People who play chess against a distant friend or a computer want a real board with real men in front of them, not a screen. They need a chess table that moves its own men. It takes the opponent's moves from a phone by Bluetooth, notices by itself when the person has moved, and clears captured men away. Between games it stands in a living room or club lounge as furniture, so it should look like a wooden table. Children will reach over it, so nothing driven by power may be within their reach.

The maker is a small furniture and sheet-metal workshop that sells from its own catalogue. It has no press for moulding plastics, and one person puts each table together at a bench.

The table stands in dry, heated rooms, where wood swells and shrinks with the seasons. An 18 V, 2 A adapter with a 5.5 × 2.1 mm barrel plug comes with it.

| Need | Target or limit |
| --- | --- |
| Yearly volume | 500 |
| Top, outside | at most 600 × 600 mm |
| Playing surface above floor | 550 to 700 mm |
| Squares | 50 mm, the least in the FIDE equipment standard |
| Captured men | room on the top for all 30 |
| Man moved | up to 20 g, at 200 mm/s |
| Leg room, 100 to 450 mm above floor | 180 mm in from every edge |
| Press on the top, 50 mm in from both edges at a corner | 150 N without tipping |
| Press in the middle of the board | 50 N, and a move still runs |
| Mass | at most 20 kg |
| Power during a move | 16 W |
| Play without the cord, one move a minute | 6 h |

The designer's answer:

**Reaching a hundred cells from a small case**

Eight squares of 50 mm make a 400 mm field. Thirty captured men need places too, so I add one ring of cells: ten by ten, with 36 outside the field. The outermost centres lie 225 mm from the middle.

An arm above the board would put moving parts among children's hands. The drive therefore goes under the top and drags each man by a magnet in his foot. A permanent magnet would pull harder, but it has to be lowered to let go, which means a third axis. I take electromagnets, which only need switching.

One electromagnet in the middle of a carriage needs ±225 mm of travel. Four, at ±45 mm, need ±180 mm. That settles the size. With four, the top comes out at 535 mm; with one, rails, pulleys and motor move out by 45 mm a side, and the top grows to 625 mm, over the limit. The price is that no single magnet spans all eight squares. A man going from one edge of the field to the other is set down on the way and taken up by the next magnet.

The men have feet 23.6 mm across. Two neighbours leave 50 − 23.6 = 26.4 mm, so a knight passes with 1.4 mm to spare each side if both stand centred; drawing men straight that were set down askew isn't worked out yet.

**Pulling through the wood**

From pole face to magnet I count 0.4 mm of nylon glide, 1.2 mm of air, 0.8 mm of sensor board, 6.6 mm of plywood and veneer, and 0.6 mm of felt and recess: 9.6 mm. I estimate 0.17 N sideways there, with 0.13 N downwards. A 20 g man on felt, with friction of 0.35, needs (0.20 + 0.13) × 0.35 = 0.12 N, and 0.04 N more while he starts at 2 m/s², so little is left over. The men's magnets are 8 × 3 mm; larger ones would let a passing knight push the pawns aside.

The panel is 6 mm plywood. With E at 8 GPa and edges free to turn, 50 N in the middle bends it 0.0116 × 50 × 505² / 158,000 = 0.9 mm. The corners of the chassis add 0.1 to 0.2 mm, which leaves almost nothing of the 1.2 mm gap. A 5 mm panel would sag 1.6 mm and touch. Beyond the gap, the top rides on the glides.

Five Hall switches under each cell, 500 in all, find a man even if he is set down off centre. They sit on four equal boards, with their parts up in pockets in the panel, so the gantry runs under a smooth face.

**Two level axes**

A single crossed belt from two fixed motors would save moving mass. There is only 1.0 kg to move, so I give each axis its own belt and motor, which are simpler to thread and to set.

Reaching 200 mm/s in 0.1 s takes 1.0 kg × 2 m/s² = 2 N, plus wipers and cables. A flat NEMA 17 motor gives 0.07 N m running; on a 16-tooth GT2 pulley of 5.1 mm pitch radius that is 13.7 N, which I rate at 13.5 N. At 32 mm a turn, 200 mm/s is 375 rpm, so no reducer is needed. The belt has to bear 26 N at peak. Size 9 miniature rails carry the loads: two under the bridge, 360 mm apart, and one on it. The rail at −x lies against two pins and leads; the other is tightened last, as the bridge is run along it, so the two don't fight.

Rubber buffers stop each axis at ±185.5 mm. A slotted optical switch trips 3 mm before the buffer and 2.5 mm beyond the last cell.

The gantry stands on one 4 mm aluminium chassis. Four 25 mm posts on its corners carry the wooden top, so the gap over the magnets doesn't depend on the cover. That cover is a 2 mm vacuum-formed ABS tray, 0.5 mm clear of the frame.

**Standing on one foot**

Leg room of 180 mm from every edge leaves a 175 mm square in the middle. Upright legs in that square would tip, even at the full 20 kg, at 196 × 87.5 / 130 = 132 N. So it is one column on a wide foot.

The foot is a 355 mm MDF disc with eight pads on a 330 mm circle. The tipping line along the outer edges of two neighbouring pads lies 161 mm from the middle, and the pressed point 123 mm beyond it. With the gantry run to that side, the centre of gravity moves about 17 mm at 11 kg and 12 mm at 15.5 kg. Without ballast, at 11 kg, the table tips at 108 × 143 / 123 = 126 N. A steel plate of 270 × 10 mm adds 4.5 kg and brings this to 152 × 148 / 123 = 183 N. A disc about 380 mm wide would also just reach 150 N, but with nothing over, and the plate does a second job: it anchors an M10 tie rod.

The rod runs up through the column to a plywood cross under the tray. Three disc springs under its nut hold about 1.4 kN and follow 0.9 mm of shrinkage, falling slack at its end. At the neck, 52.8 mm across, the rod alone resists 1,400 × 26.4 = 37 N m, against 150 × 281 = 42 N m from the lean, so the tenons there are glued as well; alone they see 150 × 308 / 3,150 = 15 MPa, and beech breaks near 100. The column is turned from beech in three lengths; in one piece the rod's hole would be almost 500 mm long.

**Making 500 a year**

Flat metal parts are laser-cut, and most are then drilled in jigs; two brackets are also bent. The two belt clamps are printed in PETG, as their fine teeth would otherwise need a mould or slow milling. The frame is mitred walnut, with plywood keys across its corners. The panel is plywood, which keeps its size when glued into the frame; maple and walnut veneers make the squares. Veneered on one face only, it may bow; a balancing veneer below has to be worked out. The men are turned in beech and walnut, and the knights' heads are milled. Motors, rails, belts, magnets, switches and the battery pack are bought.

**Leads, assembly and service**

The main board carries an ESP32 for Bluetooth and motion. It sits at the wall beside the rocker switch and the barrel socket, and has a USB-C service port on its edge. Flat cables roll from chassis to bridge and from bridge to carriage. The coil board lies flat under the belt, so no coil lead crosses it. The magnets work one at a time at 1 A, and a timer cuts them off after about 5 s whatever the controller does.

The pedestal is built first, then the tray is laid on it. The whole gantry is built on its chassis at the bench, lowered in and screwed from below. The top goes on last. For service, four corner screws free it, and a loop in the sensor lead lets it be lifted before it is unplugged. The sensor boards are held by a film that peels off warm.

**Check against the brief**

- Volume of 500: no piece needs an injection mould; the bench hours for each table are to be timed.
- Top: met, 535 × 535 mm (limit 600).
- Height: met, 620 mm (550 to 700).
- Squares: met, 50 mm.
- Captured men: met, 36 cells for 30.
- Man of 20 g at 200 mm/s: the axes reach the speed; the drag is to be tested, as 0.17 N is an estimate. If he slips, he must start more gently.
- Leg room: met, 209 mm at the column's belly (limit 180).
- 150 N at a corner: met by calculation, 183 N with the gantry at its worst place, or about 160 N if the table tips about the middles of the pads. The mass is an estimate; a table under about 14.5 kg needs a wider foot.
- 50 N in the middle: 1.0 to 1.1 mm of sag in a 1.2 mm gap, without the panel's pockets, its bow or tolerances; these have to be added up before release, and the move is to be tested.
- Mass: met on the estimate of 15.5 kg (limit 20); to be weighed.
- 16 W in a move: to be tested. The magnet takes 9 W of it, and there is no margin; motors and electronics have to fit in the other 7 W.
- 6 h without the cord: to be tested. The pack holds 29 Wh; 5 s at 16 W and 55 s at 2 W in each minute average 3.2 W, or about 9 h.
- Children: met for the drive, shut in behind a 0.5 mm joint. Magnets are dangerous if swallowed, so their hold in the men must be proved before release.
- Phone link and noticing of moves: to be tested.

Some weak spots stay open. All men have the same pole down, so the table knows where men stand but not which they are; it must follow the game from the start. A pawn's grip on the board is only about 1.7 times the push of a passing knight, by estimate, still to be measured. And 150 N on a corner bends the chassis there by more than 1 mm, so a move under a leaning hand may rub on the glides; if the buyer needs it to run, the corners must be stiffened.

design.py (build123d, millimetres) builds the pieces and their assembly, and ends with product, the parts list, where each made piece names the folder of its shop programs. Its other words: bodies: what moves as one, the first standing still; joins: how the copies of a body hold; joints: a tree, each at 0 in the pose drawn; after: joints that move first; lifts_off: kept on by its weight, or free to be pulled out; loose: taken away before the rest moves; stops: copies that meet at the end of a range; couples: gears, screws, belts and cables; cables: drawn only; order: each copy with the way it comes from, and how far; show: about six seconds of the product at work; in_place: wound, tied or threaded where it sits; carries: the load of its use; yearly: how many are made in a year; spec: the ratings, loads, sizes and flows of such a product; drives: what moves each axis; tools: tool points with their payload. Part 1 of 3:

FILE: design.py
"""Robotic chess table: a walnut board on a turned pedestal, with a gantry of electromagnets under the squares that moves the men."""
import math

from build123d import *


# ---------------------------------------------------------------- playing surface and frame
TOP = 620  # playing surface above the floor
SQUARE, FILES, STRINGING = 50, 8, 2
FIELD = SQUARE * FILES
TABLE, FRAME_H, FRAME_EDGE = 535, 39.5, 1
FRAME_T, LIPPING = 15, 7.5
VENEER_T, PANEL_T, PANEL_PLAY = 0.6, 6, 0.2
# The sensor boards lie under the panel with their parts up in its pockets, so that the gantry runs under a smooth face
SENSOR_POCKET_D, REGISTER_POCKET_D, REGISTER_POCKET_ASIDE, CHIP_POCKET_H = 8, 12, 1, 1.5
LEAD_CHANNEL, LEAD_CHANNEL_R = (76, 17.5, 3.2), 3.5  # along each side, for the boards' sockets and leads
BOARD_PIN_HOLE, BOARD_PIN_PROUD = 3.1, 0.7  # two pins place each board
INLAY = TABLE - 2 * LIPPING
REBATE_H = VENEER_T + PANEL_T
KEY_T, KEY_HOUSED, KEY_LEG, KEY_PLAY = 11, 5, 42, 0.1  # plywood keys across the mitres, faced to thickness
KEY_GROOVE_R = 4
POST_AT, POST_L, POST_AF, POST_STUD = 244, 25, 7, 8  # corner posts between chassis and frame
INSERT_D, INSERT_L, INSERT_PILOT, INSERT_FLANGE = 8, 10, 6.3, (10, 1.2)  # the flange seats on the key and stands on the post, which sets the top's height

# ---------------------------------------------------------------- tray
TRAY_FLOOR, TRAY_H, TRAY_DRAFT, TRAY_FLANGE, TRAY_T = 514, 28, 5, 534, 2
TRAY_GAP = 0.5  # under the frame, so that the corner posts carry the top and the tray only covers
TRAY_CORNER, TRAY_EDGE = 4, 3
ROCKER_X, JACK_X, USB_X, PORT_Z = -168, -145, -128, 10
ROCKER_CUT, ROCKER_CUT_R, JACK_HOLE = (8.5, 13.7), 1.1, 8.2
ROCKER_RELIEF_D, ROCKER_RELIEF_IN = 2, 0.7  # for the switch's square corners, under its rim
USB_CUT, USB_CUT_R = (13.3, 7.3), 1.1  # as the socket stands behind the wall and the plug's grip (USB-C: 12.35 x 6.5 at most) enters it
ROCKER_SEAT, JACK_SEAT_D, PORT_SUNK = (11.2, 15.7), 11, 0.4  # spot faces for both rims, as a formed wall is not flat
TRAY_SCREW_AT, TRAY_SCREW_HOLE, CORNER_HEAD_HOLE, TABLE_SPACER_D = (226, 244), 5.4, 9, 15

# ---------------------------------------------------------------- pedestal
BASE_D, BASE_T, BASE_EDGE, BASE_LOWER_EDGE = 355, 28, 5, 1
PAD_D, PAD_H, PAD_SEAT, PAD_SUNK, PAD_CIRCLE, PADS = 20, 5, 21, 1, 330, 8  # one under each corner and each side of the top
BASE_PLATE, BASE_PLATE_POCKET = (270, 10), (271, 10.5)
SPIGOT_D, SPIGOT_H, SPIGOT_SEAT, LEAD_IN = 50, 3.5, (51, 4), 1
TENON_D, TENON_H, MORTISE = 32, 20, (32.1, 21)
ROD_D, ROD_L, ROD_HOLE, VASE_BORE, NUT_WELL_D, NUT_WELL_H = 10, 552, 12, 20, 32, 12  # the rod ends below the deck, as the belt keeper passes over it and the wood shrinks
ROD_WASHER = (10.5, 30, 2.5)  # ISO 7093 M10
# Disc springs DIN 2093 A 20 under the nut, which is drawn 0.6 of a turn past finger tight: they hold the rod at 1.4 kN, and follow the wood by 0.9 mm
DISC, DISC_FREE, DISC_FITTED, DISCS = (10.2, 20, 1.1), 1.55, 1.25, 3
COLUMN_SCREW_CIRCLE, COLUMN_SCREWS, COLUMN_SCREW_L, COLUMN_PILOT, PILOT_DEPTH = 72, 3, 50, 2.8, 27
CROSS_L, CROSS_W, CROSS_T, CROSS_ROOT_R, CROSS_EDGE = 500, 60, 25, 35, 3  # its arms lie under the table's diagonals
TABLE_SCREW_AT, TABLE_SCREW_HOLE, TABLE_WASHER = 160, 6, (5.3, 15, 1)
COLUMN_TOP = TOP - FRAME_H - TRAY_GAP - TRAY_H - CROSS_T
VASE_FROM, VASE_TO = 157, 449  # the column is glued up from three lengths
# Turned outlines run from the foot up. A row is (radius at the crest, height, rounding): a bead is positive, a cove negative, 0 a corner.
FOOT_OUTLINE = [(53, 32, 0), (53, 36.5, -2.2), (59.5, 48, 8.5), (48, 59, -2.2), (49.5, 62.8, 2), (47.5, 66.6, -2.2), (48.5, 70.4, 2), (41.5, 74.8, -2.2),
                (55.5, 102, 30), (41, 129.5, -2.2), (47, 136, 3.5), (42, 142.5, -2.2), (52.5, VASE_FROM, 0)]
VASE_OUTLINE = [(52.5, VASE_FROM, 0), (57.8, 181, 56), (57.8, 179, 200), (26.4, 430, -480), (26.4, VASE_TO, 0)]
HEAD_OUTLINE = [(26.4, VASE_TO, 0), (29.5, 452.5, 2.5), (28.3, 456.5, -2.2), (34.2, 464.5, 6), (27.5, 473.5, -2.5),
                (28, 478, -18), (50, 504, 4), (50, COLUMN_TOP, 0)]  # above the large ring

# ---------------------------------------------------------------- men
FELT_D, FELT_T = 22, 0.5
# Neodymium N38, all with the same pole down. A larger magnet would let a passing knight push the pawns aside.
MAGNET_D, MAGNET_H, MAGNET_POCKET = 8, 3, (8.2, 3.1)  # set in epoxy on bare wood
MAN_FOOT = [(11.4, 0, 0), (11.8, 3.6, 2), (11.3, 6, -0.6), (11.8, 9.5, 8), (8.1, 19, -0.6), (8.7, 20.7, 1)]
MEN = {
    "pawn": MAN_FOOT + [(6.3, 23.6, -1.6), (4.6, 36.5, -1.6), (7.3, 39.2, 1), (5.6, 41.5, -1.1), (7.3, 46.8, 7.3)],
    "rook": MAN_FOOT + [(7.2, 23.2, -1.2), (6.2, 49.3, -1), (8.7, 52.2, 1.6), (8.9, 58.4, 0.6), (0, 59, 0)],
    "bishop": MAN_FOOT + [(6.4, 23.6, -1.6), (4.5, 41.3, -1.6), (7.3, 44.3, 1), (4.8, 46.6, -1), (5.9, 48.8, 0.9), (4.9, 50.7, -1.1),
                          (6.9, 57, 9), (4.6, 62.6, 4), (1.5, 67.3, -1.1), (2, 69.5, 2)],
    "queen": MAN_FOOT + [(6.7, 23.6, -1.6), (5.1, 46.6, -1.8), (8.5, 49.8, 1.1), (5.9, 52.4, -1), (7.3, 54.9, 1), (6.1, 57.1, -1.1),
                         (6.3, 60.5, -8), (8.9, 67.2, 0.8), (5.2, 69.3, -1.1), (4.6, 67.8, 3.2), (1.4, 72.1, -1.1), (2, 74.2, 2)],
    "king": MAN_FOOT + [(6.8, 23.6, -1.6), (5.2, 47.2, -1.8), (8.5, 50.4, 1.1), (5.9, 53.2, -1), (7.6, 56, 1.1), (6.2, 58.3, -1.1),
                        (7.3, 67, -8), (8.6, 71.8, 0.9), (4.4, 73.2, 1.6), (1.6, 76.1, -1.1), (3.4, 78.5, 1.2), (1.5, 80.9, -1.1), (1.5, 81.2, 1.5)],
    "knight": MAN_FOOT + [(0, 21.7, 0)],
}
ROOK_CUP_D, ROOK_NOTCH, ROOK_NOTCHES = 12, (2.2, 3), 6
BISHOP_SLIT, BISHOP_SLIT_Z, BISHOP_SLIT_TILT = 1.2, 60, 35
QUEEN_SCALLOP_D, QUEEN_SCALLOP_AT, QUEEN_SCALLOPS = 4, (9, 68.6), 8
KING_CROSS_T, KING_CROSS_Z = 3, 76
# Level sections of the knight: height, back, front, half thickness.
KNIGHT_NECK = [(21, -7.3, 7.3, 7), (26.5, -7, 9.4, 7), (32.5, -7, 8.6, 6.5), (39, -8, 4.4, 5.6), (46, -9, 1.2, 4.9), (53, -8.4, 2, 4.5), (58, -6, 4, 3.9), (61, -2.5, 4, 2.4)]
KNIGHT_HEAD = [(41, 9.2, 12.8, 1.7), (42.5, 7.8, 13.7, 2.9), (45, 7, 14, 3.4), (48.5, 4.6, 13.7, 4.2), (52, -0.5, 12.9, 5.4), (56, -1.5, 11.7, 5.6), (60, -1, 9.4, 4.6), (62.5, 1, 6, 2.3)]
KNIGHT_MANE, KNIGHT_MANE_T = [(-5, 27), (-9, 36), (-11.3, 47), (-9.8, 56.5), (-4.5, 62.8), (1.5, 64), (6, 63.2)], 3.6
KNIGHT_EAR, KNIGHT_EYE = ((6, 1.9, 62.4), 2.1), ((8.6, 5.5, 56), 1.5)
BACK_RANK = ["rook", "knight", "bishop", "king", "queen", "bishop", "knight", "rook"]  # from the h file to the a file
KNIGHT_TURNS = {"White": (25, -20), "Black": (150, 195)}

# ---------------------------------------------------------------- gantry
CHASSIS, CHASSIS_T, CHASSIS_CORNER = 504, 4, 3
CHASSIS_WINDOWS = [(-236, -150, -200, 150), (200, -150, 236, 150), (-150, -140, -80, 140), (30, -100, 150, 140), (-130, 160, -80, 216), (56, 160, 130, 216)]
CHASSIS_NOTCHES = [(-180, -136, 24), (-102, -48, 18)]  # behind the switch and the socket, and under the aerial
WINDOW_R, NOTCH_R, CHASSIS_NUT_HOLE, CHASSIS_SHAFT_HOLE, CLINCH_HOLE = 10, 4, 34, 10, 6.4
MOTOR_SLIDE = 15  # the bridge's motor goes into the slack belt so far from its place
RAIL_L, RAIL_W, RAIL_H, RAIL_WAIST, RAIL_PITCH, RAIL_SINK = 400, 9, 6.5, 7.4, 20, 3.5  # miniature profile rail, size 9
RUNNER_L, RUNNER_BLOCK, RUNNER_W, RUNNER_TOP, RUNNER_GAP, RUNNER_HOLES, RUNNER_THREAD = 28.9, 18.9, 20, 10, 2, (10, 15), 3
RAIL_SCREWS, RAILS_AT = (-190, -110, -30, 30, 110, 190), 180
# The rail at -x leads: it is pushed against two pins, and its foot is dowelled to the bridge. The other rail is tightened last, as the bridge is run along it.
PIN_D, SHORT_PIN, LONG_PIN, PIN_TIGHT, PIN_SLIP = 3, 5, 8, 2.98, 3.02  # ISO 2338, and its reamed holes
RAIL_PIN_AT, RAIL_PIN_PROUD = 150, 1.5
STROKE = 185.5  # to each side, on both axes, up to the buffers; the outer cells need 180
BUFFER_D, BUFFER_H, BUFFER_SEAT = 12, 9, 2.5
BUFFER_AT = RAIL_L / 2 + BUFFER_D / 2
MOTOR, MOTOR_L, MOTOR_HOLES, MOTOR_PILOT, MOTOR_PILOT_H, MOTOR_THREAD = 42.3, 20, 31, 22, 2, 4.5  # NEMA 17
MOTOR_SEAT, SLOT_W = 22.4, 3.6
MOTOR_FRONT, MOTOR_REAR, MOTOR_CHAMFER, MOTOR_WIRE = 5, 6, 4.5, 1.2
SHAFT_D, SHAFT_L, SHAFT_FLAT, SHAFT_FLAT_L = 5, 20, 2, 15
BELT_PITCH, BELT_W, BELT_BACK, BELT_LAND, BELT_TOOTH = 2, 6, 0.38, 0.25, 0.7  # GT2
PULLEY_TEETH, PULLEY_FLANGE_D, PULLEY_FACE, PULLEY_FLANGE, PULLEY_HUB = 16, 13, 7, 1, 6
PITCH_R = PULLEY_TEETH * BELT_PITCH / (2 * math.pi)
PULLEY_AT, TENSION = 229, 1  # both wheels from the middle; each motor slides this far to either side, to set its belt to 10 N
IDLER_W, IDLER_SLEEVE_D, IDLER_SPACERS = 8.5, 5, {"bridge": 7, "carriage": 14}
BRACKET_T, BEND_R = 2, 2
MOTOR_BRACKET, MOTOR_BRACKET_SCREWS = (50, 16, 42, 44), (35.5, 12)  # clear span, clear height, reach of the feet, width
BRIDGE_T, BRIDGE_W, BRIDGE_END, BRIDGE_PAD, BRIDGE_CORNER = 4, 40, 238, (-251, -200, 46), 3
BRIDGE_NOTCH, BRIDGE_SCREW_WELL = (-36, 12, 8), (6.5, 2)
GROMMET_AT, GROMMET_HOLE, GROMMET_BORE, GROMMET_LIP = -26, 6, 4, (8.5, 1.5)
FOOT, FOOT_SCREW_AT, FOOT_FLOOR, FOOT_WELL, FOOT_THREAD, FOOT_CORNER = (26, 36, 15), 13.5, 3.5, 6.5, 9, 3
FOOT_LIP, FOOT_DOWEL_AT, FOOT_DOWEL_IN, FOOT_REAMED, PIN_DRILL = 1.5, 8, 4.5, 6, 2.8  # the lip lies against the rail carriage's reference side
CARRIER_T, CARRIER_WEB, CARRIER_NOTCH_R, CARRIER_SUNK = 3, 48, 3, 0.5
COIL_AT, COIL_D, COIL_H, COIL_CORE, COIL_THREAD = 45, 30, 11, 12, 6
GLIDE_D, GLIDE_T = 28, 0.4  # on each pole face, 1.2 under the sensor boards: the top sags 0.9 under 50 N, and under more it rides on these
CLAMP_L, CLAMP_W, CLAMP_EAR_T, CLAMP_EAR_W, CLAMP_ROOF = 24, 17, 4, 6.4, 1.4
CLAMP_SCREW_AT, HANGER_SCREW_AT, HANGER_L = 19, 13, 34
KEEPER_W, KEEPER_T, KEEPER_CORNER = 33, 3, 2  # shuts the bridge's belt clamp from below, and is the flag of its home switch
# Each flag cuts the beam of a slotted switch 3 mm before its buffer, and passes on through the slot without touching.
HOME_TRIP, FLAG_REACH, FLAG_W, FLAG_LANES = 182.5, 32.5, 6, {"bridge": 13.5, "carriage": 9.5}
FORK, FORK_ARM, FORK_MOUTH, FORK_SLOT, FORK_FLANGE, FORK_HOLES, FORK_SPACER = (6, 12, 12), 3, 2.5, 7, (19, 7), [(7, 6), (15, 6)], 6  # from the beam
GUIDE_W, GUIDE_T, GUIDE_SPACER = 12, 2, 20  # a strip over the narrow flat cable, which keeps its loop down
CLEAR = {3: 3.4, 4: 4.5}  # clearance holes
TAP_DRILL = {3: 2.5, 4: 3.3, 10: 8.5}
SINK_D = {3: 6.8, 4: 8.4}  # countersinks for ISO 10642 M3 and for 4 mm wood screws

# ---------------------------------------------------------------- electrics
PACK, PACK_AT, PACK_FOAM, PACK_SQUEEZE = (56, 68, 19), (90, -150), (30, 20, 2), 0.6
PACK_STRAP, PACK_STRAP_SCREW_AT = (58, PACK[2] + PACK_FOAM[2] - PACK_SQUEEZE, 46, 24), 39.5
BOARD_T, BOARD_CORNER, BOARD_HOLE, BOARD_SPACER = 1.6, 2, 3.2, 3
MAIN_BOARD, MAIN_AT, MAIN_HOLES = (114, 84), (-80, -213), [(-37, -33), (42, -33), (-52, 37), (52, 37)]
BRIDGE_BOARD, BRIDGE_BOARD_AT, BRIDGE_BOARD_HOLES = (72, 44), (-80, -2), [(-29, -14), (-12, 10), (19, 10)]
COIL_BOARD, COIL_BOARD_T, COIL_BOARD_SPOTS = (46, 66), 1, [(0, -27), (0, 27)]  # bare underneath, it lies flat on the carrier and takes the currents under the belt
SENSOR_CELLS, SENSOR_BOARD_T, SENSOR_BOARD_GAP, SENSOR_BOARD_KEY, SENSOR_SPREAD = 5, 0.8, 0.5, 6, 8
SENSOR_BOARD, SENSOR_BOARD_AT = SENSOR_CELLS * SQUARE - SENSOR_BOARD_GAP, SENSOR_CELLS * SQUARE / 2
SENSOR_BOARD_HOLES, REGISTER_X, REGISTER_DROP = [(119, -65), (-10, 119)], -25, 20
# Socket families: pitch, width beyond the contacts, body behind and before the origin, height.
FAMILIES = {"PH": (2, 4, 1.6, 4.4, 5.5), "SH": (1, 2, 1.2, 2.6, 2.9), "FFC": (1, 5.2, 0.4, 4.2, 1.9)}
SOCKET_WALL, PLUG_GRIP, PLUG_TIGHT, USB_BODY, USB_PROUD = 0.5, 2, 0.04, (8.9, 7.3, 3.2), 0.8
# Sockets: family, ways, x, y, turn (0: the mouth looks along -y).
MAIN_SOCKETS = {"J1": ("PH", 2, -51.5, -6, 270), "J2": ("PH", 5, 51.5, -9, 90), "J3": ("PH", 3, -51.5, 8, 270), "J4": ("PH", 4, 40, 36.5, 180),
                "J5": ("FFC", 16, 20, 37.5, 180), "J6": ("SH", 3, 53.5, -22, 90), "J7": ("SH", 5, 53.5, -32, 90)}
USB_AT = (USB_X - MAIN_AT[0], USB_BODY[1] / 2 - USB_PROUD - MAIN_BOARD[1] / 2)
BRIDGE_SOCKETS = {"J1": ("FFC", 16, 20, -17.5, 0), "J2": ("FFC", 6, 31.5, 14.5, 90), "J3": ("PH", 4, -30.5, 13, 270), "J4": ("SH", 3, 32.5, 0, 90)}
COIL_SOCKETS = {"J1": ("FFC", 6, 18.5, -16.5, 90), "J2": ("SH", 2, 19, -27.5, 90), "J3": ("SH", 2, -19, -27.5, 270), "J4": ("SH", 2, -19, 27.5, 270), "J5": ("SH", 2, 19, 27.5, 90)}
SENSOR_SOCKETS = {"J1": ("SH", 5, 119.5, -100, 0), "J2": ("SH", 5, -100, 119.5, 270)}
CLIP, FLAT_CLIP_H, FLAT_CLIP_WALL = (8, 8, 5), 2.5, 1.5
LEAD_LANE, LEAD_CLIPS, HOME_LANE, HOME_CLIPS = -38, (-120, 20, 160), 15, (20, 150)
SERVICE_CLIP_AT, SERVICE_CLIP_DOWN, SERVICE_LOOP = 10, 30, 92  # the sensor lead's loop lets the top be lifted before it is unplugged
WIDE_LANE, NARROW_LANE, FLAT_CLIP_AT = -60, -16.5, 8

# ---------------------------------------------------------------- levels
BASE_Z = PAD_H - PAD_SUNK
BASE_TOP = BASE_Z + BASE_T
BASE_PLATE_Z = BASE_Z + BASE_PLATE_POCKET[1] - BASE_PLATE[1]
FRAME_Z = TOP - FRAME_H
TRAY_Z = FRAME_Z - TRAY_GAP - TRAY_H
CHASSIS_Z = TRAY_Z + TRAY_T
DECK = CHASSIS_Z + CHASSIS_T
BRIDGE_Z = DECK + RUNNER_TOP + FOOT[2]
BRIDGE_TOP = BRIDGE_Z + BRIDGE_T
CARRIER_Z = BRIDGE_TOP + RUNNER_TOP
CARRIER_TOP = CARRIER_Z + CARRIER_T
CLAMP_Z = CARRIER_TOP + COIL_BOARD_T
PANEL_Z = TOP - REBATE_H
KEY_LIFT = DECK + POST_L + INSERT_FLANGE[1] - FRAME_Z
BRACKET_TOP = DECK + MOTOR_BRACKET[1] + BRACKET_T
LOW_BELT = DECK + IDLER_SPACERS["bridge"] + IDLER_W / 2
HIGH_BELT = BRIDGE_TOP + IDLER_SPACERS["carriage"] + IDLER_W / 2
CLAMP_SLOT_H = HIGH_BELT - CLAMP_Z + BELT_W / 2 + 0.35
HANGER_H = BRIDGE_Z - LOW_BELT + HIGH_BELT - CLAMP_Z  # both belts lie alike in their clamps
KEEPER_Z = BRIDGE_Z - HANGER_H - KEEPER_T
USB_Z = DECK + BOARD_SPACER + BOARD_T + USB_BODY[2] / 2 - TRAY_Z

UP = (Align.CENTER, Align.CENTER, Align.MIN)
DOWN = (Align.CENTER, Align.CENTER, Align.MAX)
OVER = Rot(180, 0, 0)


def corners(x, y):
    return [(-x, -y), (x, -y), (-x, y), (x, y)]


def circle_of(d, count, start=0):
    return [(d / 2 * math.cos(a), d / 2 * math.sin(a)) for a in (math.radians(start + 360 * k / count) for k in range(count))]


# ---------------------------------------------------------------- hole patterns
COLUMN_SCREW_SPOTS = circle_of(COLUMN_SCREW_CIRCLE, COLUMN_SCREWS, 90)
PAD_SPOTS = circle_of(PAD_CIRCLE, PADS, 45)
TABLE_SPOTS, POST_SPOTS, COIL_SPOTS = corners(TABLE_SCREW_AT, TABLE_SCREW_AT), corners(POST_AT, POST_AT), corners(COIL_AT, COIL_AT)
CROSS_TURN = 45
CROSS_SPOTS, CROSS_COLUMN_SPOTS = circle_of(2 * math.hypot(TABLE_SCREW_AT, TABLE_SCREW_AT), 4), circle_of(COLUMN_SCREW_CIRCLE, COLUMN_SCREWS, 90 - CROSS_TURN)
TRAY_SCREW_SPOTS, ROCKER_RELIEF_SPOTS = corners(*TRAY_SCREW_AT), corners(*(size / 2 - ROCKER_RELIEF_IN for size in ROCKER_CUT))
MOTOR_SPOTS, RUNNER_SPOTS = corners(MOTOR_HOLES / 2, MOTOR_HOLES / 2), corners(RUNNER_HOLES[0] / 2, RUNNER_HOLES[1] / 2)
LOW_BEAM, HIGH_BEAM = (FLAG_LANES["bridge"], -HOME_TRIP - HANGER_L / 2), (HOME_TRIP + FLAG_REACH, FLAG_LANES["carriage"])
LOW_SWITCH_SPOTS, HIGH_SWITCH_SPOTS = [(LOW_BEAM[0] + y, LOW_BEAM[1] - x) for x, y in FORK_HOLES], [(HIGH_BEAM[0] + x, HIGH_BEAM[1] + y) for x, y in FORK_HOLES]
RAIL_PIN_SPOTS = [(-RAILS_AT - (RAIL_W + PIN_D) / 2, y) for y in (-RAIL_PIN_AT, RAIL_PIN_AT)]
LOW_RAIL_SPOTS = [(x, y) for x in (-RAILS_AT, RAILS_AT) for y in RAIL_SCREWS]
LOW_BUFFER_SPOTS = corners(RAILS_AT, BUFFER_AT)
BRACKET_SPOTS = [(x, PULLEY_AT + y) for x, y in corners(*MOTOR_BRACKET_SCREWS)]
STRAP_SPOTS = [(PACK_AT[0] + s * PACK_STRAP_SCREW_AT, PACK_AT[1]) for s in (-1, 1)]
MAIN_SPOTS = [(MAIN_AT[0] + x, MAIN_AT[1] + y) for x, y in MAIN_HOLES]
HIGH_RAIL_SPOTS = [(x, 0) for x in RAIL_SCREWS]
HIGH_BUFFER_SPOTS = [(-BUFFER_AT, 0), (BUFFER_AT, 0)]
HANGER_SPOTS = [(0, -HANGER_SCREW_AT), (0, HANGER_SCREW_AT)]
GUIDE_SPOTS = [(-PULLEY_AT, NARROW_LANE), (PULLEY_AT, NARROW_LANE)]
BRIDGE_BOARD_SPOTS = [(BRIDGE_BOARD_AT[0] + x, BRIDGE_BOARD_AT[1] - y) for x, y in BRIDGE_BOARD_HOLES]
BRIDGE_FOOT_SPOTS = corners(RAILS_AT, FOOT_SCREW_AT)
FOOT_RUNNER_SPOTS = corners(RUNNER_HOLES[1] / 2, RUNNER_HOLES[0] / 2)
FOOT_DOWEL_SPOTS = [(FOOT_DOWEL_AT, -FOOT_SCREW_AT), (-FOOT_DOWEL_AT, FOOT_SCREW_AT)]
BRIDGE_DOWEL_SPOTS = [(x - RAILS_AT, y) for x, y in FOOT_DOWEL_SPOTS]
CLAMP_SPOTS = [(-CLAMP_SCREW_AT, 0), (CLAMP_SCREW_AT, 0)]
CELL_MIDDLES = [(k - (SENSOR_CELLS - 1) / 2) * SQUARE for k in range(SENSOR_CELLS)]  # on a sensor board
CELL_SENSORS = [(0, 0), *corners(SENSOR_SPREAD, SENSOR_SPREAD)]
REGISTER_POCKET_SPOTS = [(SENSOR_BOARD_AT + REGISTER_X, SENSOR_BOARD_AT + y - REGISTER_DROP + REGISTER_POCKET_ASIDE) for y in CELL_MIDDLES]  # in one quarter of the panel
BOARD_PIN_SPOTS = [(SENSOR_BOARD_AT + x, SENSOR_BOARD_AT + y) for x, y in SENSOR_BOARD_HOLES]
CHASSIS_TAPS = {3: LOW_RAIL_SPOTS + LOW_BUFFER_SPOTS + BRACKET_SPOTS + STRAP_SPOTS + MAIN_SPOTS + LOW_SWITCH_SPOTS + [(0, -PULLEY_AT)], 4: TRAY_SCREW_SPOTS}
BRIDGE_TAPS = {3: HIGH_RAIL_SPOTS + HIGH_BUFFER_SPOTS + HANGER_SPOTS + BRIDGE_BOARD_SPOTS + HIGH_SWITCH_SPOTS + GUIDE_SPOTS + [(PULLEY_AT, 0)]}
CARRIER_TAPS = {3: CLAMP_SPOTS + COIL_BOARD_SPOTS}
FOOT_TAPS = [(0, -FOOT_SCREW_AT), (0, FOOT_SCREW_AT)]
TRAY_HOLES = {TRAY_SCREW_HOLE: TRAY_SCREW_SPOTS, CORNER_HEAD_HOLE: POST_SPOTS, TABLE_SPACER_D + 1.5: TABLE_SPOTS, CHASSIS_NUT_HOLE: [(0, 0)]}


def holes(spots, d, z, depth=None):
    """Round holes down from the level z of the piece being built; right through if no depth is given."""
    with Locations(*[(x, y, z) for x, y in spots]):
        Hole(d / 2, depth)


def sunk_holes(spots, screw, face, deeper=0):
    """Countersunk clearance holes from a face of the piece being built."""
    with Locations(face), Locations(*spots):
        CounterSinkHole(CLEAR[screw] / 2, SINK_D[screw] / 2 + deeper, counter_sink_angle=90)


def underside(z=0):
    return Plane((0, 0, z), x_dir=(1, 0, 0), z_dir=(0, 0, -1))


# ---------------------------------------------------------------- turned outlines
def outline(rows):
    """The beads and coves of the rows, joined by tangents: (start, end) for a line, (start, middle, end, rounding) for an arc."""
    circles = [((r - rounding, z), rounding) for r, z, rounding in rows]
    at = lambda k, way: (circles[k][0][0] + circles[k][1] * math.sin(way), circles[k][0][1] - circles[k][1] * math.cos(way))
    ways = [math.atan2(b[1] - a[1], b[0] - a[0]) + math.asin((ra - rb) / math.dist(a, b)) for (a, ra), (b, rb) in zip(circles, circles[1:])]
    ways = [(way + math.pi / 2) % (2 * math.pi) - math.pi / 2 for way in ways] + [math.pi]
    steps = []
    for k in range(1, len(rows)):
        steps.append((at(k - 1, ways[k - 1]), at(k, ways[k - 1])))
        if rows[k][2]:
            steps.append((at(k, ways[k - 1]), at(k, (ways[k - 1] + ways[k]) / 2), at(k, ways[k]), rows[k][2]))
    return steps


def half_section(rows):
    """The face between an outline and its axis."""
    steps = outline(rows)
    first, last = steps[0][0], steps[-1][1 if len(steps[-1]) == 2 else 2]
    with BuildSketch(Plane.XZ) as section:
        with BuildLine():
            for step in steps:
                Line(*step) if len(step) == 2 else ThreePointArc(*step[:3])
            Polyline(*([last] if last[0] > 0.01 else []), (0, last[1]), (0, first[1]), first)
        make_face()
    return section.sketch


# ---------------------------------------------------------------- pedestal
def make_base():
    with BuildPart() as base:
        Cylinder(BASE_D / 2, BASE_T, align=UP)
        fillet(base.edges().group_by(Axis.Z)[-1], BASE_EDGE)
        chamfer(base.edges().group_by(Axis.Z)[0], BASE_LOWER_EDGE)
        holes([(0, 0)], ROD_HOLE, BASE_T)
        Cylinder(BASE_PLATE_POCKET[0] / 2, BASE_PLATE_POCKET[1], align=UP, mode=Mode.SUBTRACT)
        with Locations((0, 0, BASE_T)):
            Cylinder(SPIGOT_SEAT[0] / 2, SPIGOT_SEAT[1], align=DOWN, mode=Mode.SUBTRACT)
        with Locations(*PAD_SPOTS):
            Cylinder(PAD_SEAT / 2, PAD_SUNK, align=UP, mode=Mode.SUBTRACT)
        holes(COLUMN_SCREW_SPOTS, CLEAR[4], BASE_T)
    return base.part


def make_base_plate():
    d, thick = BASE_PLATE
    with BuildPart() as plate:
        Cylinder(d / 2, thick, align=UP)
        holes([(0, 0)], ROD_D, thick)  # tapped for the tie rod
        sunk_holes([(x, -y) for x, y in COLUMN_SCREW_SPOTS], 4, underside())
    return plate.part


def make_column_foot():
    with BuildPart() as foot:
        revolve(half_section(FOOT_OUTLINE), Axis.Z)
        with Locations((0, 0, BASE_TOP)):
            Cylinder(SPIGOT_D / 2, SPIGOT_H, align=DOWN)
        with Locations((0, 0, VASE_FROM)):
            Cylinder(TENON_D / 2, TENON_H, align=UP)
        chamfer([foot.edges().group_by(Axis.Z)[k][0] for k in (0, -1)], LEAD_IN)
        holes([(0, 0)], ROD_HOLE, VASE_FROM + TENON_H)
        with Locations(*[(x, y, BASE_TOP) for x, y in COLUMN_SCREW_SPOTS]):
            Cylinder(COLUMN_PILOT / 2, PILOT_DEPTH, align=UP, mode=Mode.SUBTRACT)
    return foot.part


def make_column_vase():
    with BuildPart() as vase:
        revolve(half_section(VASE_OUTLINE), Axis.Z)
        holes([(0, 0)], VASE_BORE, VASE_TO)
        with Locations((0, 0, VASE_FROM), (0, 0, VASE_TO)):
            Cylinder(MORTISE[0] / 2, 2 * MORTISE[1], mode=Mode.SUBTRACT)
    return vase.part


def make_column_head():
    with BuildPart() as head:
        revolve(half_section(HEAD_OUTLINE), Axis.Z)
        with Locations((0, 0, VASE_TO)):
            Cylinder(TENON_D / 2, TENON_H, align=DOWN)
        chamfer(head.edges().group_by(Axis.Z)[0], LEAD_IN)
        holes([(0, 0)], ROD_HOLE, COLUMN_TOP)
        with Locations(*[(x, y, COLUMN_TOP) for x, y in COLUMN_SCREW_SPOTS]):
            Cylinder(COLUMN_PILOT / 2, PILOT_DEPTH, align=DOWN, mode=Mode.SUBTRACT)
    return head.part


def cross_blank():
    """The arms run along the grain of the plies."""
    with BuildSketch() as blank:
        SlotOverall(CROSS_L, CROSS_W)
        SlotOverall(CROSS_L, CROSS_W, rotation=90)
        fillet([v for v in blank.vertices() if math.hypot(v.X, v.Y) < CROSS_W], CROSS_ROOT_R)
    return blank.sketch


def make_pedestal_cross():
    with BuildPart() as cross:
        extrude(cross_blank(), CROSS_T)
        fillet(cross.edges().group_by(Axis.Z)[0], CROSS_EDGE)
        with Locations((0, 0, CROSS_T)):
            CounterBoreHole(ROD_HOLE / 2, NUT_WELL_D / 2, NUT_WELL_H)
        holes(CROSS_SPOTS, TABLE_SCREW_HOLE, CROSS_T)
        sunk_holes(CROSS_COLUMN_SPOTS, 4, Plane.XY.offset(CROSS_T))
    return cross.part


# ---------------------------------------------------------------- wooden top
def key_housings():
    """On a rail's inner face; each runs out through the mitre."""
    with BuildSketch() as housings:
        with Locations(*[(s * (TABLE / 2 - FRAME_T + KEY_HOUSED), KEY_LIFT + KEY_T / 2) for s in (-1, 1)]):
            RectangleRounded(2 * (KEY_LEG + KEY_GROOVE_R), KEY_T + KEY_PLAY, KEY_GROOVE_R)
    return housings.sketch


def make_frame_rail():
    """Along x, its outer face on y = 0 and its lower edge on z = 0."""
    with BuildPart() as rail:
        with BuildSketch():
            Polygon((-TABLE / 2, 0), (TABLE / 2, 0), (TABLE / 2 - FRAME_T, FRAME_T), (FRAME_T - TABLE / 2, FRAME_T), align=None)
        extrude(amount=FRAME_H)
        fillet(rail.edges().filter_by(Axis.X).group_by(Axis.Y)[0].sort_by(Axis.Z)[-1], FRAME_EDGE)
        with Locations((0, LIPPING, FRAME_H)):  # rebate for the panel
            Box(TABLE, FRAME_T, REBATE_H, align=(Align.CENTER, Align.MIN, Align.MAX), mode=Mode.SUBTRACT)
        extrude(Plane.XZ.offset(-FRAME_T) * key_housings(), KEY_HOUSED, mode=Mode.SUBTRACT)
    return rail.part


def corner_key_blank():
    """The origin is on the post, and the table's corner lies towards +x, +y."""
    out = TABLE / 2 - FRAME_T + KEY_HOUSED - POST_AT - KEY_PLAY / 2
    with BuildSketch() as blank:
        Polygon((out, out), (out - KEY_LEG, out), (out - KEY_LEG, out - KEY_HOUSED + 3), (out - KEY_HOUSED + 3, out - KEY_LEG), (out, out - KEY_LEG), align=None)
    return blank.sketch


def make_corner_key():
    with BuildPart() as key:
        extrude(corner_key_blank(), KEY_T)
        holes([(0, 0)], INSERT_PILOT, KEY_T)
    return key.part


def lead_channel():
    """The one along the +x side; it reaches out to the frame's inner face."""
    long, wide, _ = LEAD_CHANNEL
    with BuildSketch() as channel:
        with Locations((TABLE / 2 - FRAME_T - wide / 2, 0)):
            RectangleRounded(wide, long, LEAD_CHANNEL_R)
    return channel.sketch


def make_top_panel():
    with BuildPart() as panel:
        Box(INLAY - PANEL_PLAY, INLAY - PANEL_PLAY, PANEL_T, align=UP)
        with GridLocations(SQUARE, SQUARE, 2 * SENSOR_CELLS, 2 * SENSOR_CELLS), Locations(*CELL_SENSORS):
            Cylinder(SENSOR_POCKET_D / 2, CHIP_POCKET_H, align=UP, mode=Mode.SUBTRACT)
        with PolarLocations(0, 4):
            with Locations(*REGISTER_POCKET_SPOTS):
                Cylinder(REGISTER_POCKET_D / 2, CHIP_POCKET_H, align=UP, mode=Mode.SUBTRACT)
            with Locations(*BOARD_PIN_SPOTS):
                Cylinder(BOARD_PIN_HOLE / 2, SHORT_PIN - BOARD_PIN_PROUD, align=UP, mode=Mode.SUBTRACT)
        channel = lead_channel()
        with BuildSketch(), PolarLocations(0, 4):
            add(channel)
        extrude(amount=LEAD_CHANNEL[2], mode=Mode.SUBTRACT)
    return panel.part


def make_square():
    with BuildPart() as square:
        Box(SQUARE, SQUARE, VENEER_T, align=UP)
    return square.part


def mitred_veneer(inner, outer):
    """One side of a square band between two sizes; the origin is the middle of its inner edge."""
    wide = (outer - inner) / 2
    with BuildPart() as strip:
        with BuildSketch():
            Polygon((-outer / 2, -wide), (outer / 2, -wide), (inner / 2, 0), (-inner / 2, 0), align=None)
        extrude(amount=VENEER_T)
    return strip.part


def make_stringing():
    return mitred_veneer(FIELD, FIELD + 2 * STRINGING)


def make_border():
    return mitred_veneer(FIELD + 2 * STRINGING, INLAY)


# ---------------------------------------------------------------- tray
def on_wall(x, z):
    """A place on the outside of the tray's -y wall, with z out of it and y up it."""
    return Pos(x, -TRAY_FLOOR / 2 - z * math.tan(math.radians(TRAY_DRAFT)), z) * Rot(90 + TRAY_DRAFT, 0, 0)


def tray_tub(inset, top):
    """The tray's outside, or with an inset the room inside it."""
    lean = math.radians(TRAY_DRAFT)
    with BuildPart() as tub:
        with BuildSketch(Plane.XY.offset(inset)):
            size = TRAY_FLOOR + 2 * inset * (math.tan(lean) - 1 / math.cos(lean))
            RectangleRounded(size, size, TRAY_CORNER - inset)
        extrude(amount=top - inset, taper=-TRAY_DRAFT)
        fillet(tub.edges().group_by(Axis.Z)[0], TRAY_EDGE - inset)
    return tub.part


def make_tray():
    with BuildPart() as tray:
        add(tray_tub(0, TRAY_H - TRAY_T))
        with Locations((0, 0, TRAY_H)):
            Box(TRAY_FLANGE, TRAY_FLANGE, TRAY_T, align=DOWN)
        add(tray_tub(TRAY_T, TRAY_H), mode=Mode.SUBTRACT)
        for d, spots in TRAY_HOLES.items():
            holes(spots, d, TRAY_T)
        with BuildSketch(Plane(on_wall(ROCKER_X, PORT_Z))):
            RectangleRounded(*ROCKER_CUT, ROCKER_CUT_R)
            with Locations(*ROCKER_RELIEF_SPOTS):
                Circle(ROCKER_RELIEF_D / 2)
        with BuildSketch(Plane(on_wall(JACK_X, PORT_Z))):
            Circle(JACK_HOLE / 2)
        with BuildSketch(Plane(on_wall(USB_X, USB_Z))):
            RectangleRounded(*USB_CUT, USB_CUT_R)
        extrude(amount=-TRAY_T - 0.2, mode=Mode.SUBTRACT)
        with BuildSketch(Plane(on_wall(ROCKER_X, PORT_Z))):
            RectangleRounded(*ROCKER_SEAT, ROCKER_CUT_R)
        with BuildSketch(Plane(on_wall(JACK_X, PORT_Z))):
            Circle(JACK_SEAT_D / 2)
        extrude(amount=-PORT_SUNK, mode=Mode.SUBTRACT)
    return tray.part


# ---------------------------------------------------------------- men
def turned_man(kind):
    with BuildPart() as man:
        revolve(half_section(MEN[kind]), Axis.Z)
        Cylinder(MAGNET_POCKET[0] / 2, MAGNET_POCKET[1], align=UP, mode=Mode.SUBTRACT)
    return man.part


def make_pawn():
    return turned_man("pawn")


def make_rook():
    with BuildPart() as rook:
        add(turned_man("rook"))
        with BuildSketch(Plane.XY.offset(MEN["rook"][-1][1])):
            Circle(ROOK_CUP_D / 2)
            with PolarLocations(ROOK_CUP_D / 2, ROOK_NOTCHES):
                Rectangle(ROOK_CUP_D, ROOK_NOTCH[0])
        extrude(amount=-ROOK_NOTCH[1], mode=Mode.SUBTRACT)
    return rook.part


def make_bishop():
    with BuildPart() as bishop:
        add(turned_man("bishop"))
        with Locations(Location((0, 0, BISHOP_SLIT_Z), (0, -BISHOP_SLIT_TILT, 0))):
            Box(FELT_D, FELT_D, BISHOP_SLIT, align=(Align.MIN, Align.CENTER, Align.CENTER), mode=Mode.SUBTRACT)
    return bishop.part


def make_queen():
    with BuildPart() as queen:
        add(turned_man("queen"))
        with Locations((0, 0, QUEEN_SCALLOP_AT[1])), PolarLocations(QUEEN_SCALLOP_AT[0], QUEEN_SCALLOPS, 180 / QUEEN_SCALLOPS):
            Sphere(QUEEN_SCALLOP_D / 2, mode=Mode.SUBTRACT)
    return queen.part


def make_king():
    with BuildPart() as king:
        add(turned_man("king"))
        with Locations(*[(s * (KING_CROSS_T + FELT_D) / 2, 0, KING_CROSS_Z) for s in (-1, 1)]):  # two flats make the finial a cross
            Box(FELT_D, FELT_D, FELT_D, align=UP, mode=Mode.SUBTRACT)
    return king.part


def make_knight():
    with BuildPart() as knight:
        for sections in (KNIGHT_NECK, KNIGHT_HEAD):
            for z, back, front, half in sections:
                with BuildSketch(Plane(((back + front) / 2, 0, z))):
                    Ellipse((front - back) / 2, half)
            loft()
        with BuildSketch(Plane.XZ):  # the mane
            with BuildLine():
                Spline(*KNIGHT_MANE)
                Polyline(KNIGHT_MANE[-1], (3, 58), (-4, 52), (-4, 40), KNIGHT_MANE[0])
            make_face()
        extrude(amount=KNIGHT_MANE_T / 2, both=True)
        (x, y, z), r = KNIGHT_EAR
        with BuildSketch(Plane((x, 0, z), x_dir=(0, 1, 0), z_dir=(1, 0, 0))):  # the ears
            SlotCenterToCenter(2 * y, 2 * r)
            split(bisect_by=Plane.XZ)
        revolve(axis=Axis((x, 0, z), (0, 1, 0)))
        (x, y, z), r = KNIGHT_EYE
        with Locations((x, y, z), (x, -y, z)):
            Sphere(r, mode=Mode.SUBTRACT)
        add(turned_man("knight"))
    return knight.part


def make_felt():
    with BuildPart() as felt:
        Cylinder(FELT_D / 2, FELT_T, align=UP)
    return felt.part


# ---------------------------------------------------------------- gantry plates and brackets
def chassis_blank():
    with BuildSketch() as blank:
        RectangleRounded(CHASSIS, CHASSIS, CHASSIS_CORNER)
        for x0, y0, x1, y1 in CHASSIS_WINDOWS:
            with Locations(((x0 + x1) / 2, (y0 + y1) / 2)):
                RectangleRounded(x1 - x0, y1 - y0, WINDOW_R, mode=Mode.SUBTRACT)
        for x0, x1, deep in CHASSIS_NOTCHES:
            with Locations(((x0 + x1) / 2, -CHASSIS / 2)):
                RectangleRounded(x1 - x0, 2 * deep, NOTCH_R, mode=Mode.SUBTRACT)
        Circle(CHASSIS_NUT_HOLE / 2, mode=Mode.SUBTRACT)
        with Locations((0, PULLEY_AT - MOTOR_SLIDE / 2)):
            SlotCenterToCenter(MOTOR_SLIDE, CHASSIS_SHAFT_HOLE, rotation=90, mode=Mode.SUBTRACT)
        with Locations(*POST_SPOTS):
            Circle(CLEAR[4] / 2 + 0.25, mode=Mode.SUBTRACT)
    return blank.sketch


def make_chassis():
    with BuildPart() as chassis:
        extrude(chassis_blank(), CHASSIS_T)
        holes(TABLE_SPOTS, CLINCH_HOLE, CHASSIS_T)
        holes(RAIL_PIN_SPOTS, PIN_TIGHT, CHASSIS_T)
        for d, spots in CHASSIS_TAPS.items():
            holes(spots, d, CHASSIS_T)
    return chassis.part


def bridge_blank():
    x0, x1, wide = BRIDGE_PAD
    with BuildSketch() as blank:
        half = [(x0, wide / 2), (x1, wide / 2), (x1 + wide - BRIDGE_W, BRIDGE_W / 2), (BRIDGE_END, BRIDGE_W / 2)]
        Polygon(*[(x, -y) for x, y in half], *half[::-1], align=None)
        fillet(blank.vertices(), BRIDGE_CORNER)
        with Locations((-PULLEY_AT, 0)):  # the motor slides in these to tighten the belt
            SlotCenterToCenter(2 * TENSION, MOTOR_SEAT, mode=Mode.SUBTRACT)
            with Locations(*MOTOR_SPOTS):
                SlotCenterToCenter(2 * TENSION, SLOT_W, mode=Mode.SUBTRACT)
        with Locations((BRIDGE_NOTCH[0], -BRIDGE_W / 2)):  # the narrow flat cable comes up here
            RectangleRounded(BRIDGE_NOTCH[1], 2 * BRIDGE_NOTCH[2], 1, mode=Mode.SUBTRACT)
    return blank.sketch


def make_bridge():
    with BuildPart() as bridge:
        extrude(bridge_blank(), BRIDGE_T)
        with Locations(*[(x, y, BRIDGE_T) for x, y in BRIDGE_FOOT_SPOTS]):  # flat seats, so that the screws don't draw the feet aside
            CounterBoreHole(CLEAR[3] / 2, BRIDGE_SCREW_WELL[0] / 2, BRIDGE_SCREW_WELL[1])
        holes(BRIDGE_DOWEL_SPOTS, PIN_SLIP, BRIDGE_T)
        holes([(GROMMET_AT, HOME_LANE)], GROMMET_HOLE, BRIDGE_T)
        for d, spots in BRIDGE_TAPS.items():
            holes(spots, d, BRIDGE_T)
    return bridge.part


def make_bridge_foot():
    with BuildPart() as foot:
        with BuildSketch(Plane.XY.offset(-FOOT_LIP)):
            RectangleRounded(FOOT[0], FOOT[1], FOOT_CORNER)
        extrude(amount=FOOT_LIP + FOOT[2])
        with Locations((-RUNNER_W / 2, 0, 0)):
            Box(FOOT[0], FOOT[1], FOOT_LIP, align=(Align.MIN, Align.CENTER, Align.MAX), mode=Mode.SUBTRACT)
        with Locations(*[(x, y, FOOT[2]) for x, y in FOOT_RUNNER_SPOTS]):
            CounterBoreHole(CLEAR[3] / 2, FOOT_WELL / 2, FOOT[2] - FOOT_FLOOR)
        holes(FOOT_TAPS, TAP_DRILL[3], FOOT[2])
        holes(FOOT_TAPS, 3, FOOT[2], FOOT_THREAD)
        holes(FOOT_DOWEL_SPOTS, PIN_DRILL, FOOT[2])
        holes(FOOT_DOWEL_SPOTS, PIN_TIGHT, FOOT[2], FOOT_REAMED)
    return foot.part


def carrier_blank():
    with BuildSketch() as blank:
        Rectangle(CARRIER_WEB, 2 * COIL_AT)
        with Locations((0, -COIL_AT), (0, COIL_AT)):
            SlotCenterToCenter(2 * COIL_AT, COIL_D)
        fillet([v for v in blank.vertices() if abs(abs(v.X) - CARRIER_WEB / 2) < 0.01], CARRIER_NOTCH_R)
        with Locations((0, FLAG_LANES["carriage"])):  # the flag of the home switch
            Rectangle(FLAG_REACH, FLAG_W, align=(Align.MIN, Align.CENTER))
    return blank.sketch


def make_carrier():
    with BuildPart() as carrier:
        extrude(carrier_blank(), CARRIER_T)
        sunk_holes(RUNNER_SPOTS, 3, Plane.XY.offset(CARRIER_T), CARRIER_SUNK)
        sunk_holes(COIL_SPOTS, 3, underside())
        holes(CARRIER_TAPS[3], 3, CARRIER_T)
    return carrier.part


def hat(span, high, reach, wide):
    """A strip bent to a hat, its feet on z = 0 and along x."""
    wall, t = span / 2, BRACKET_T
    with BuildPart() as strip:
        with BuildSketch(Plane.XZ) as side:
            half = [(wall, high), (wall, 0), (reach, 0), (reach, t), (wall + t, t), (wall + t, high + t)]
            Polygon(*half, *[(-x, z) for x, z in half[::-1]], align=None)
            for bends, r in (([half[0], half[4]], BEND_R), ([half[1], half[5]], BEND_R + t)):
                fillet([v for v in side.vertices() if any(math.dist((abs(v.X), v.Y), p) < 0.01 for p in bends)], r)
        extrude(amount=wide / 2, both=True)
        fillet(strip.edges().filter_by(Axis.Z).filter_by(lambda e: abs(e.center().X) > reach - 0.01), BEND_R)
    return strip.part


def make_motor_bracket():
    with BuildPart() as bracket:
        add(hat(*MOTOR_BRACKET))
        holes([(0, 0)], MOTOR_SEAT, MOTOR_BRACKET[1] + BRACKET_T)
        holes(MOTOR_SPOTS, CLEAR[3], MOTOR_BRACKET[1] + BRACKET_T)
        with BuildSketch():  # the bracket slides in these to tighten the belt
            with Locations(*corners(*MOTOR_BRACKET_SCREWS)):
                SlotCenterToCenter(2 * TENSION, SLOT_W, rotation=90)
        extrude(amount=BRACKET_T, mode=Mode.SUBTRACT)
    return bracket.part


def make_pack_strap():
    with BuildPart() as strap:
        add(hat(*PACK_STRAP))
        with BuildSketch():
            with Locations((-PACK_STRAP_SCREW_AT, 0), (PACK_STRAP_SCREW_AT, 0)):
                SlotCenterToCenter(TENSION, SLOT_W)
        extrude(amount=BRACKET_T, mode=Mode.SUBTRACT)
    return strap.part


def belt_slots(z, long):
    """Through a clamp along x: a toothed slot that grips both ends of a GT2 belt, and a free way for its other run."""
    with BuildSketch(Plane.XY.offset(z)) as slots:
        with Locations((0, -PITCH_R + (BELT_LAND - BELT_BACK) / 2 + BELT_TOOTH / 2)):
            Rectangle(long, BELT_BACK + BELT_LAND + BELT_TOOTH + 0.1)
        with Locations((0, -PITCH_R + BELT_LAND + BELT_TOOTH / 2 + 0.05)), GridLocations(BELT_PITCH, 1, long // BELT_PITCH, 1):
            Rectangle(0.7, BELT_TOOTH + 0.1, mode=Mode.SUBTRACT)
        with Locations((0, PITCH_R - BELT_LAND)):
            Rectangle(long, 3)
    return slots.sketch


def make_carriage_clamp():
    with BuildPart() as clamp:
        with BuildSketch():
            RectangleRounded(CLAMP_L, CLAMP_W, 1)
        extrude(amount=CLAMP_SLOT_H + CLAMP_ROOF)
        with BuildSketch():
            SlotCenterToCenter(2 * CLAMP_SCREW_AT, CLAMP_EAR_W)
        extrude(amount=CLAMP_EAR_T)
        extrude(belt_slots(0, CLAMP_L), CLAMP_SLOT_H, mode=Mode.SUBTRACT)
        holes(CLAMP_SPOTS, CLEAR[3], CLAMP_EAR_T)
    return clamp.part


def make_bridge_clamp():
    """It hangs under the bridge, from its face z = 0."""
    with BuildPart() as clamp:
        with BuildSketch():
            RectangleRounded(HANGER_L, CLAMP_W, 1)
        extrude(amount=HANGER_H)
        extrude(belt_slots(HANGER_H, HANGER_L), -CLAMP_SLOT_H, mode=Mode.SUBTRACT)
        holes([(y, x) for x, y in HANGER_SPOTS], CLEAR[3], HANGER_H)
    return clamp.part


def keeper_blank():
    with BuildSketch() as blank:
        RectangleRounded(KEEPER_W, HANGER_L, KEEPER_CORNER)
    return blank.sketch


def make_belt_keeper():
    with BuildPart() as keeper:
        extrude(keeper_blank(), KEEPER_T)
        sunk_holes(HANGER_SPOTS, 3, underside())
    return keeper.part


def guide_blank():
    with BuildSketch() as blank:
        SlotCenterToCenter(2 * PULLEY_AT, GUIDE_W)
        with Locations(*[(x, 0) for x, _ in GUIDE_SPOTS]):
            Circle(CLEAR[3] / 2, mode=Mode.SUBTRACT)
    return blank.sketch


def make_cable_guide():
    with BuildPart() as guide:
        extrude(guide_blank(), GUIDE_T)
    return guide.part


# ---------------------------------------------------------------- circuit boards
def bare_board(size, spots, thick=BOARD_T):
    with BuildPart() as board:
        with BuildSketch():
            RectangleRounded(*size, BOARD_CORNER)
        extrude(amount=thick)
        holes(spots, BOARD_HOLE, thick)
    return board.part

def make_main_board():
    return bare_board(MAIN_BOARD, MAIN_HOLES)


def make_bridge_board():
    return bare_board(BRIDGE_BOARD, BRIDGE_BOARD_HOLES)


def make_coil_board():
    return bare_board(COIL_BOARD, COIL_BOARD_SPOTS + CLAMP_SPOTS, COIL_BOARD_T)


def make_sensor_board():
    with BuildPart() as board:
        with BuildSketch() as blank:
            Rectangle(SENSOR_BOARD, SENSOR_BOARD)
            chamfer(blank.vertices().sort_by(Axis((0, 0, 0), (1, 1, 0)))[-1], SENSOR_BOARD_KEY)  # marks the table's corner
        extrude(amount=SENSOR_BOARD_T)
        holes(SENSOR_BOARD_HOLES, BOARD_HOLE, SENSOR_BOARD_T)
    return board.part


# ---------------------------------------------------------------- bought: drive units
def rail_section(play):
    w, n, h = RAIL_W / 2 + play, RAIL_WAIST / 2 + play, RAIL_H
    half = [(w, -play), (w, h * 0.45), (n, h * 0.58), (n, h * 0.68), (w, h * 0.8), (w, h * 0.95 + play), (w - h * 0.05, h + play)]
    with BuildSketch(Plane.YZ) as section:
        Polygon(*half, *[(-y, z) for y, z in half[::-1]], align=None)
    return section.sketch


def make_profile_rail():
    with BuildPart() as rail:
        extrude(rail_section(0), RAIL_L / 2, both=True)
        with Locations((0, 0, RAIL_H)), GridLocations(RAIL_PITCH, 1, RAIL_L // RAIL_PITCH, 1):
            CounterBoreHole(1.75, 3, RAIL_SINK)
    return rail.part


def make_rail_carriage():
    with BuildPart() as runner:
        with Locations((0, 0, RUNNER_GAP)):
            Box(RUNNER_BLOCK, RUNNER_W, RUNNER_TOP - RUNNER_GAP, align=UP)
            Box(RUNNER_L, RUNNER_W - 0.6, RUNNER_TOP - RUNNER_GAP - 0.4, align=UP)  # end caps with wipers
        extrude(rail_section(0.15), RUNNER_L, both=True, mode=Mode.SUBTRACT)
        holes(RUNNER_SPOTS, 3, RUNNER_TOP, RUNNER_THREAD)
    return runner.part


def motor_block(top, tall):
    with BuildPart() as block:
        with Locations((0, 0, top)):
            Box(MOTOR, MOTOR, tall, align=DOWN)
        chamfer(block.edges().filter_by(Axis.Z), MOTOR_CHAMFER)
    return block.part


MOTOR_LEADS_Z = 0.6 * MOTOR_REAR - MOTOR_L


def make_motor_caps():
    with BuildPart() as caps:
        add(motor_block(0, MOTOR_FRONT))
        Cylinder(MOTOR_PILOT / 2, MOTOR_PILOT_H, align=UP)
        holes([(0, 0)], SHAFT_D + 0.2, MOTOR_PILOT_H, MOTOR_PILOT_H + MOTOR_FRONT - 1)
        holes(MOTOR_SPOTS, 3, 0, MOTOR_THREAD)
        add(motor_block(MOTOR_REAR - MOTOR_L, MOTOR_REAR))
        with Locations((0, -MOTOR / 2, MOTOR_LEADS_Z)):
            Box(4 * MOTOR_WIRE + 1.5, 4, MOTOR_WIRE + 1.5, mode=Mode.SUBTRACT)
        with Locations(*[(x, y, -MOTOR_L) for x, y in MOTOR_SPOTS]):
            Cylinder(2.8, 1.2, align=UP, mode=Mode.SUBTRACT)
    return caps.part


def make_motor_stator():
    return motor_block(-MOTOR_FRONT, MOTOR_L - MOTOR_FRONT - MOTOR_REAR)


def make_motor_shaft():
    with BuildPart() as shaft:
        with Locations((0, 0, SHAFT_L)):
            Cylinder(SHAFT_D / 2, SHAFT_L + MOTOR_FRONT - 1.2, align=DOWN)
        chamfer(shaft.edges().group_by(Axis.Z)[-1], 0.3)
        with Locations((0, SHAFT_FLAT, SHAFT_L)):
            Box(SHAFT_D, SHAFT_D, SHAFT_FLAT_L, align=(Align.CENTER, Align.MIN, Align.MAX), mode=Mode.SUBTRACT)
    return shaft.part


def make_motor_leads():
    with BuildPart() as leads:
        with Locations(*[Location((k * MOTOR_WIRE * 1.05, 2 - MOTOR / 2, MOTOR_LEADS_Z), (90, 0, 0)) for k in (-1.5, -0.5, 0.5, 1.5)]):
            Cylinder(MOTOR_WIRE / 2, 6, align=UP)
    return leads.part


def toothed_rim(z):
    with BuildSketch(Plane.XY.offset(z)) as rim:
        Circle(PITCH_R - BELT_LAND)
        with PolarLocations(PITCH_R - BELT_LAND, PULLEY_TEETH, 180 / PULLEY_TEETH):
            Rectangle(2 * BELT_TOOTH + 0.1, 1.25, mode=Mode.SUBTRACT)
    return rim.sketch


SET_SCREWS, SET_SCREW_L = [(0, SHAFT_D / 2), (90, SHAFT_FLAT)], 3  # one on the round of the shaft, one on its flat


def make_pulley():
    with BuildPart() as pulley:
        Cylinder(PULLEY_FLANGE_D / 2, PULLEY_HUB + PULLEY_FLANGE, align=UP)
        extrude(toothed_rim(PULLEY_HUB + PULLEY_FLANGE), PULLEY_FACE)
        with Locations((0, 0, PULLEY_HUB + PULLEY_FLANGE + PULLEY_FACE)):
            Cylinder(PULLEY_FLANGE_D / 2, PULLEY_FLANGE, align=UP)
        holes([(0, 0)], SHAFT_D, 0)
        with Locations(*[Pos(0, 0, PULLEY_HUB / 2) * Rot(0, 0, turn) * Rot(0, 90, 0) for turn, _ in SET_SCREWS]):
            Cylinder(1.53, PULLEY_FLANGE_D, align=UP, mode=Mode.SUBTRACT)
    return pulley.part


def make_set_screw():
    with BuildPart() as grub:
        Cylinder(1.5, SET_SCREW_L, align=DOWN)
        chamfer(grub.edges().group_by(Axis.Z)[0], 0.35)
        key_socket(Plane.XY, 1.5, 1.2)
    return grub.part


def make_idler_wheel():
    with BuildPart() as wheel:
        extrude(toothed_rim((IDLER_W - PULLEY_FACE) / 2), PULLEY_FACE)
        with Locations(*[(0, 0, IDLER_W / 2 + s * (PULLEY_FACE + 0.5) / 2) for s in (-1, 1)]):
            Cylinder(PULLEY_FLANGE_D / 2, 0.5)
        holes([(0, 0)], IDLER_SLEEVE_D + 0.1, 0)
        with Locations((0, 0, IDLER_W / 2)):
            Cylinder(3.25, 5.1, mode=Mode.SUBTRACT)
    return wheel.part


def make_idler_bearing():
    with BuildPart() as bearing:
        Cylinder(IDLER_SLEEVE_D / 2, IDLER_W, align=UP)
        with Locations((0, 0, IDLER_W / 2)):
            Cylinder(3.2, 5)
        holes([(0, 0)], 3.1, 0)
    return bearing.part


def make_belt():
    """Round both wheels, its two ends meeting in the clamp. Its teeth are left off"""
    with BuildPart() as belt:
        with BuildSketch():
            SlotCenterToCenter(2 * PULLEY_AT, 2 * (PITCH_R + BELT_BACK))
            SlotCenterToCenter(2 * PULLEY_AT, 2 * (PITCH_R - BELT_LAND), mode=Mode.SUBTRACT)
        extrude(amount=BELT_W / 2, both=True)
    return belt.part


def make_buffer():
    with BuildPart() as buffer:
        Cylinder(BUFFER_D / 2, BUFFER_H, align=UP)
        fillet(buffer.edges().group_by(Axis.Z)[-1], 0.8)
        with Locations((0, 0, BUFFER_H)):
            CounterBoreHole(1.65, 3.4, BUFFER_H - BUFFER_SEAT)
    return buffer.part


def make_electromagnet():
    with BuildPart() as coil:
        Cylinder(COIL_D / 2, COIL_H, align=UP)
        chamfer(coil.edges().filter_by(GeomType.CIRCLE), 0.4)
        with BuildSketch(Plane.XY.offset(COIL_H)):  # the potted winding between core and shell
            Circle(COIL_D / 2 - 1.5)
            Circle(COIL_CORE / 2, mode=Mode.SUBTRACT)
        extrude(amount=-0.5, mode=Mode.SUBTRACT)
        Cylinder(1.5, COIL_THREAD, align=UP, mode=Mode.SUBTRACT)
    return coil.part


def make_glide():
    with BuildPart() as glide:
        Cylinder(GLIDE_D / 2, GLIDE_T, align=UP)
    return glide.part
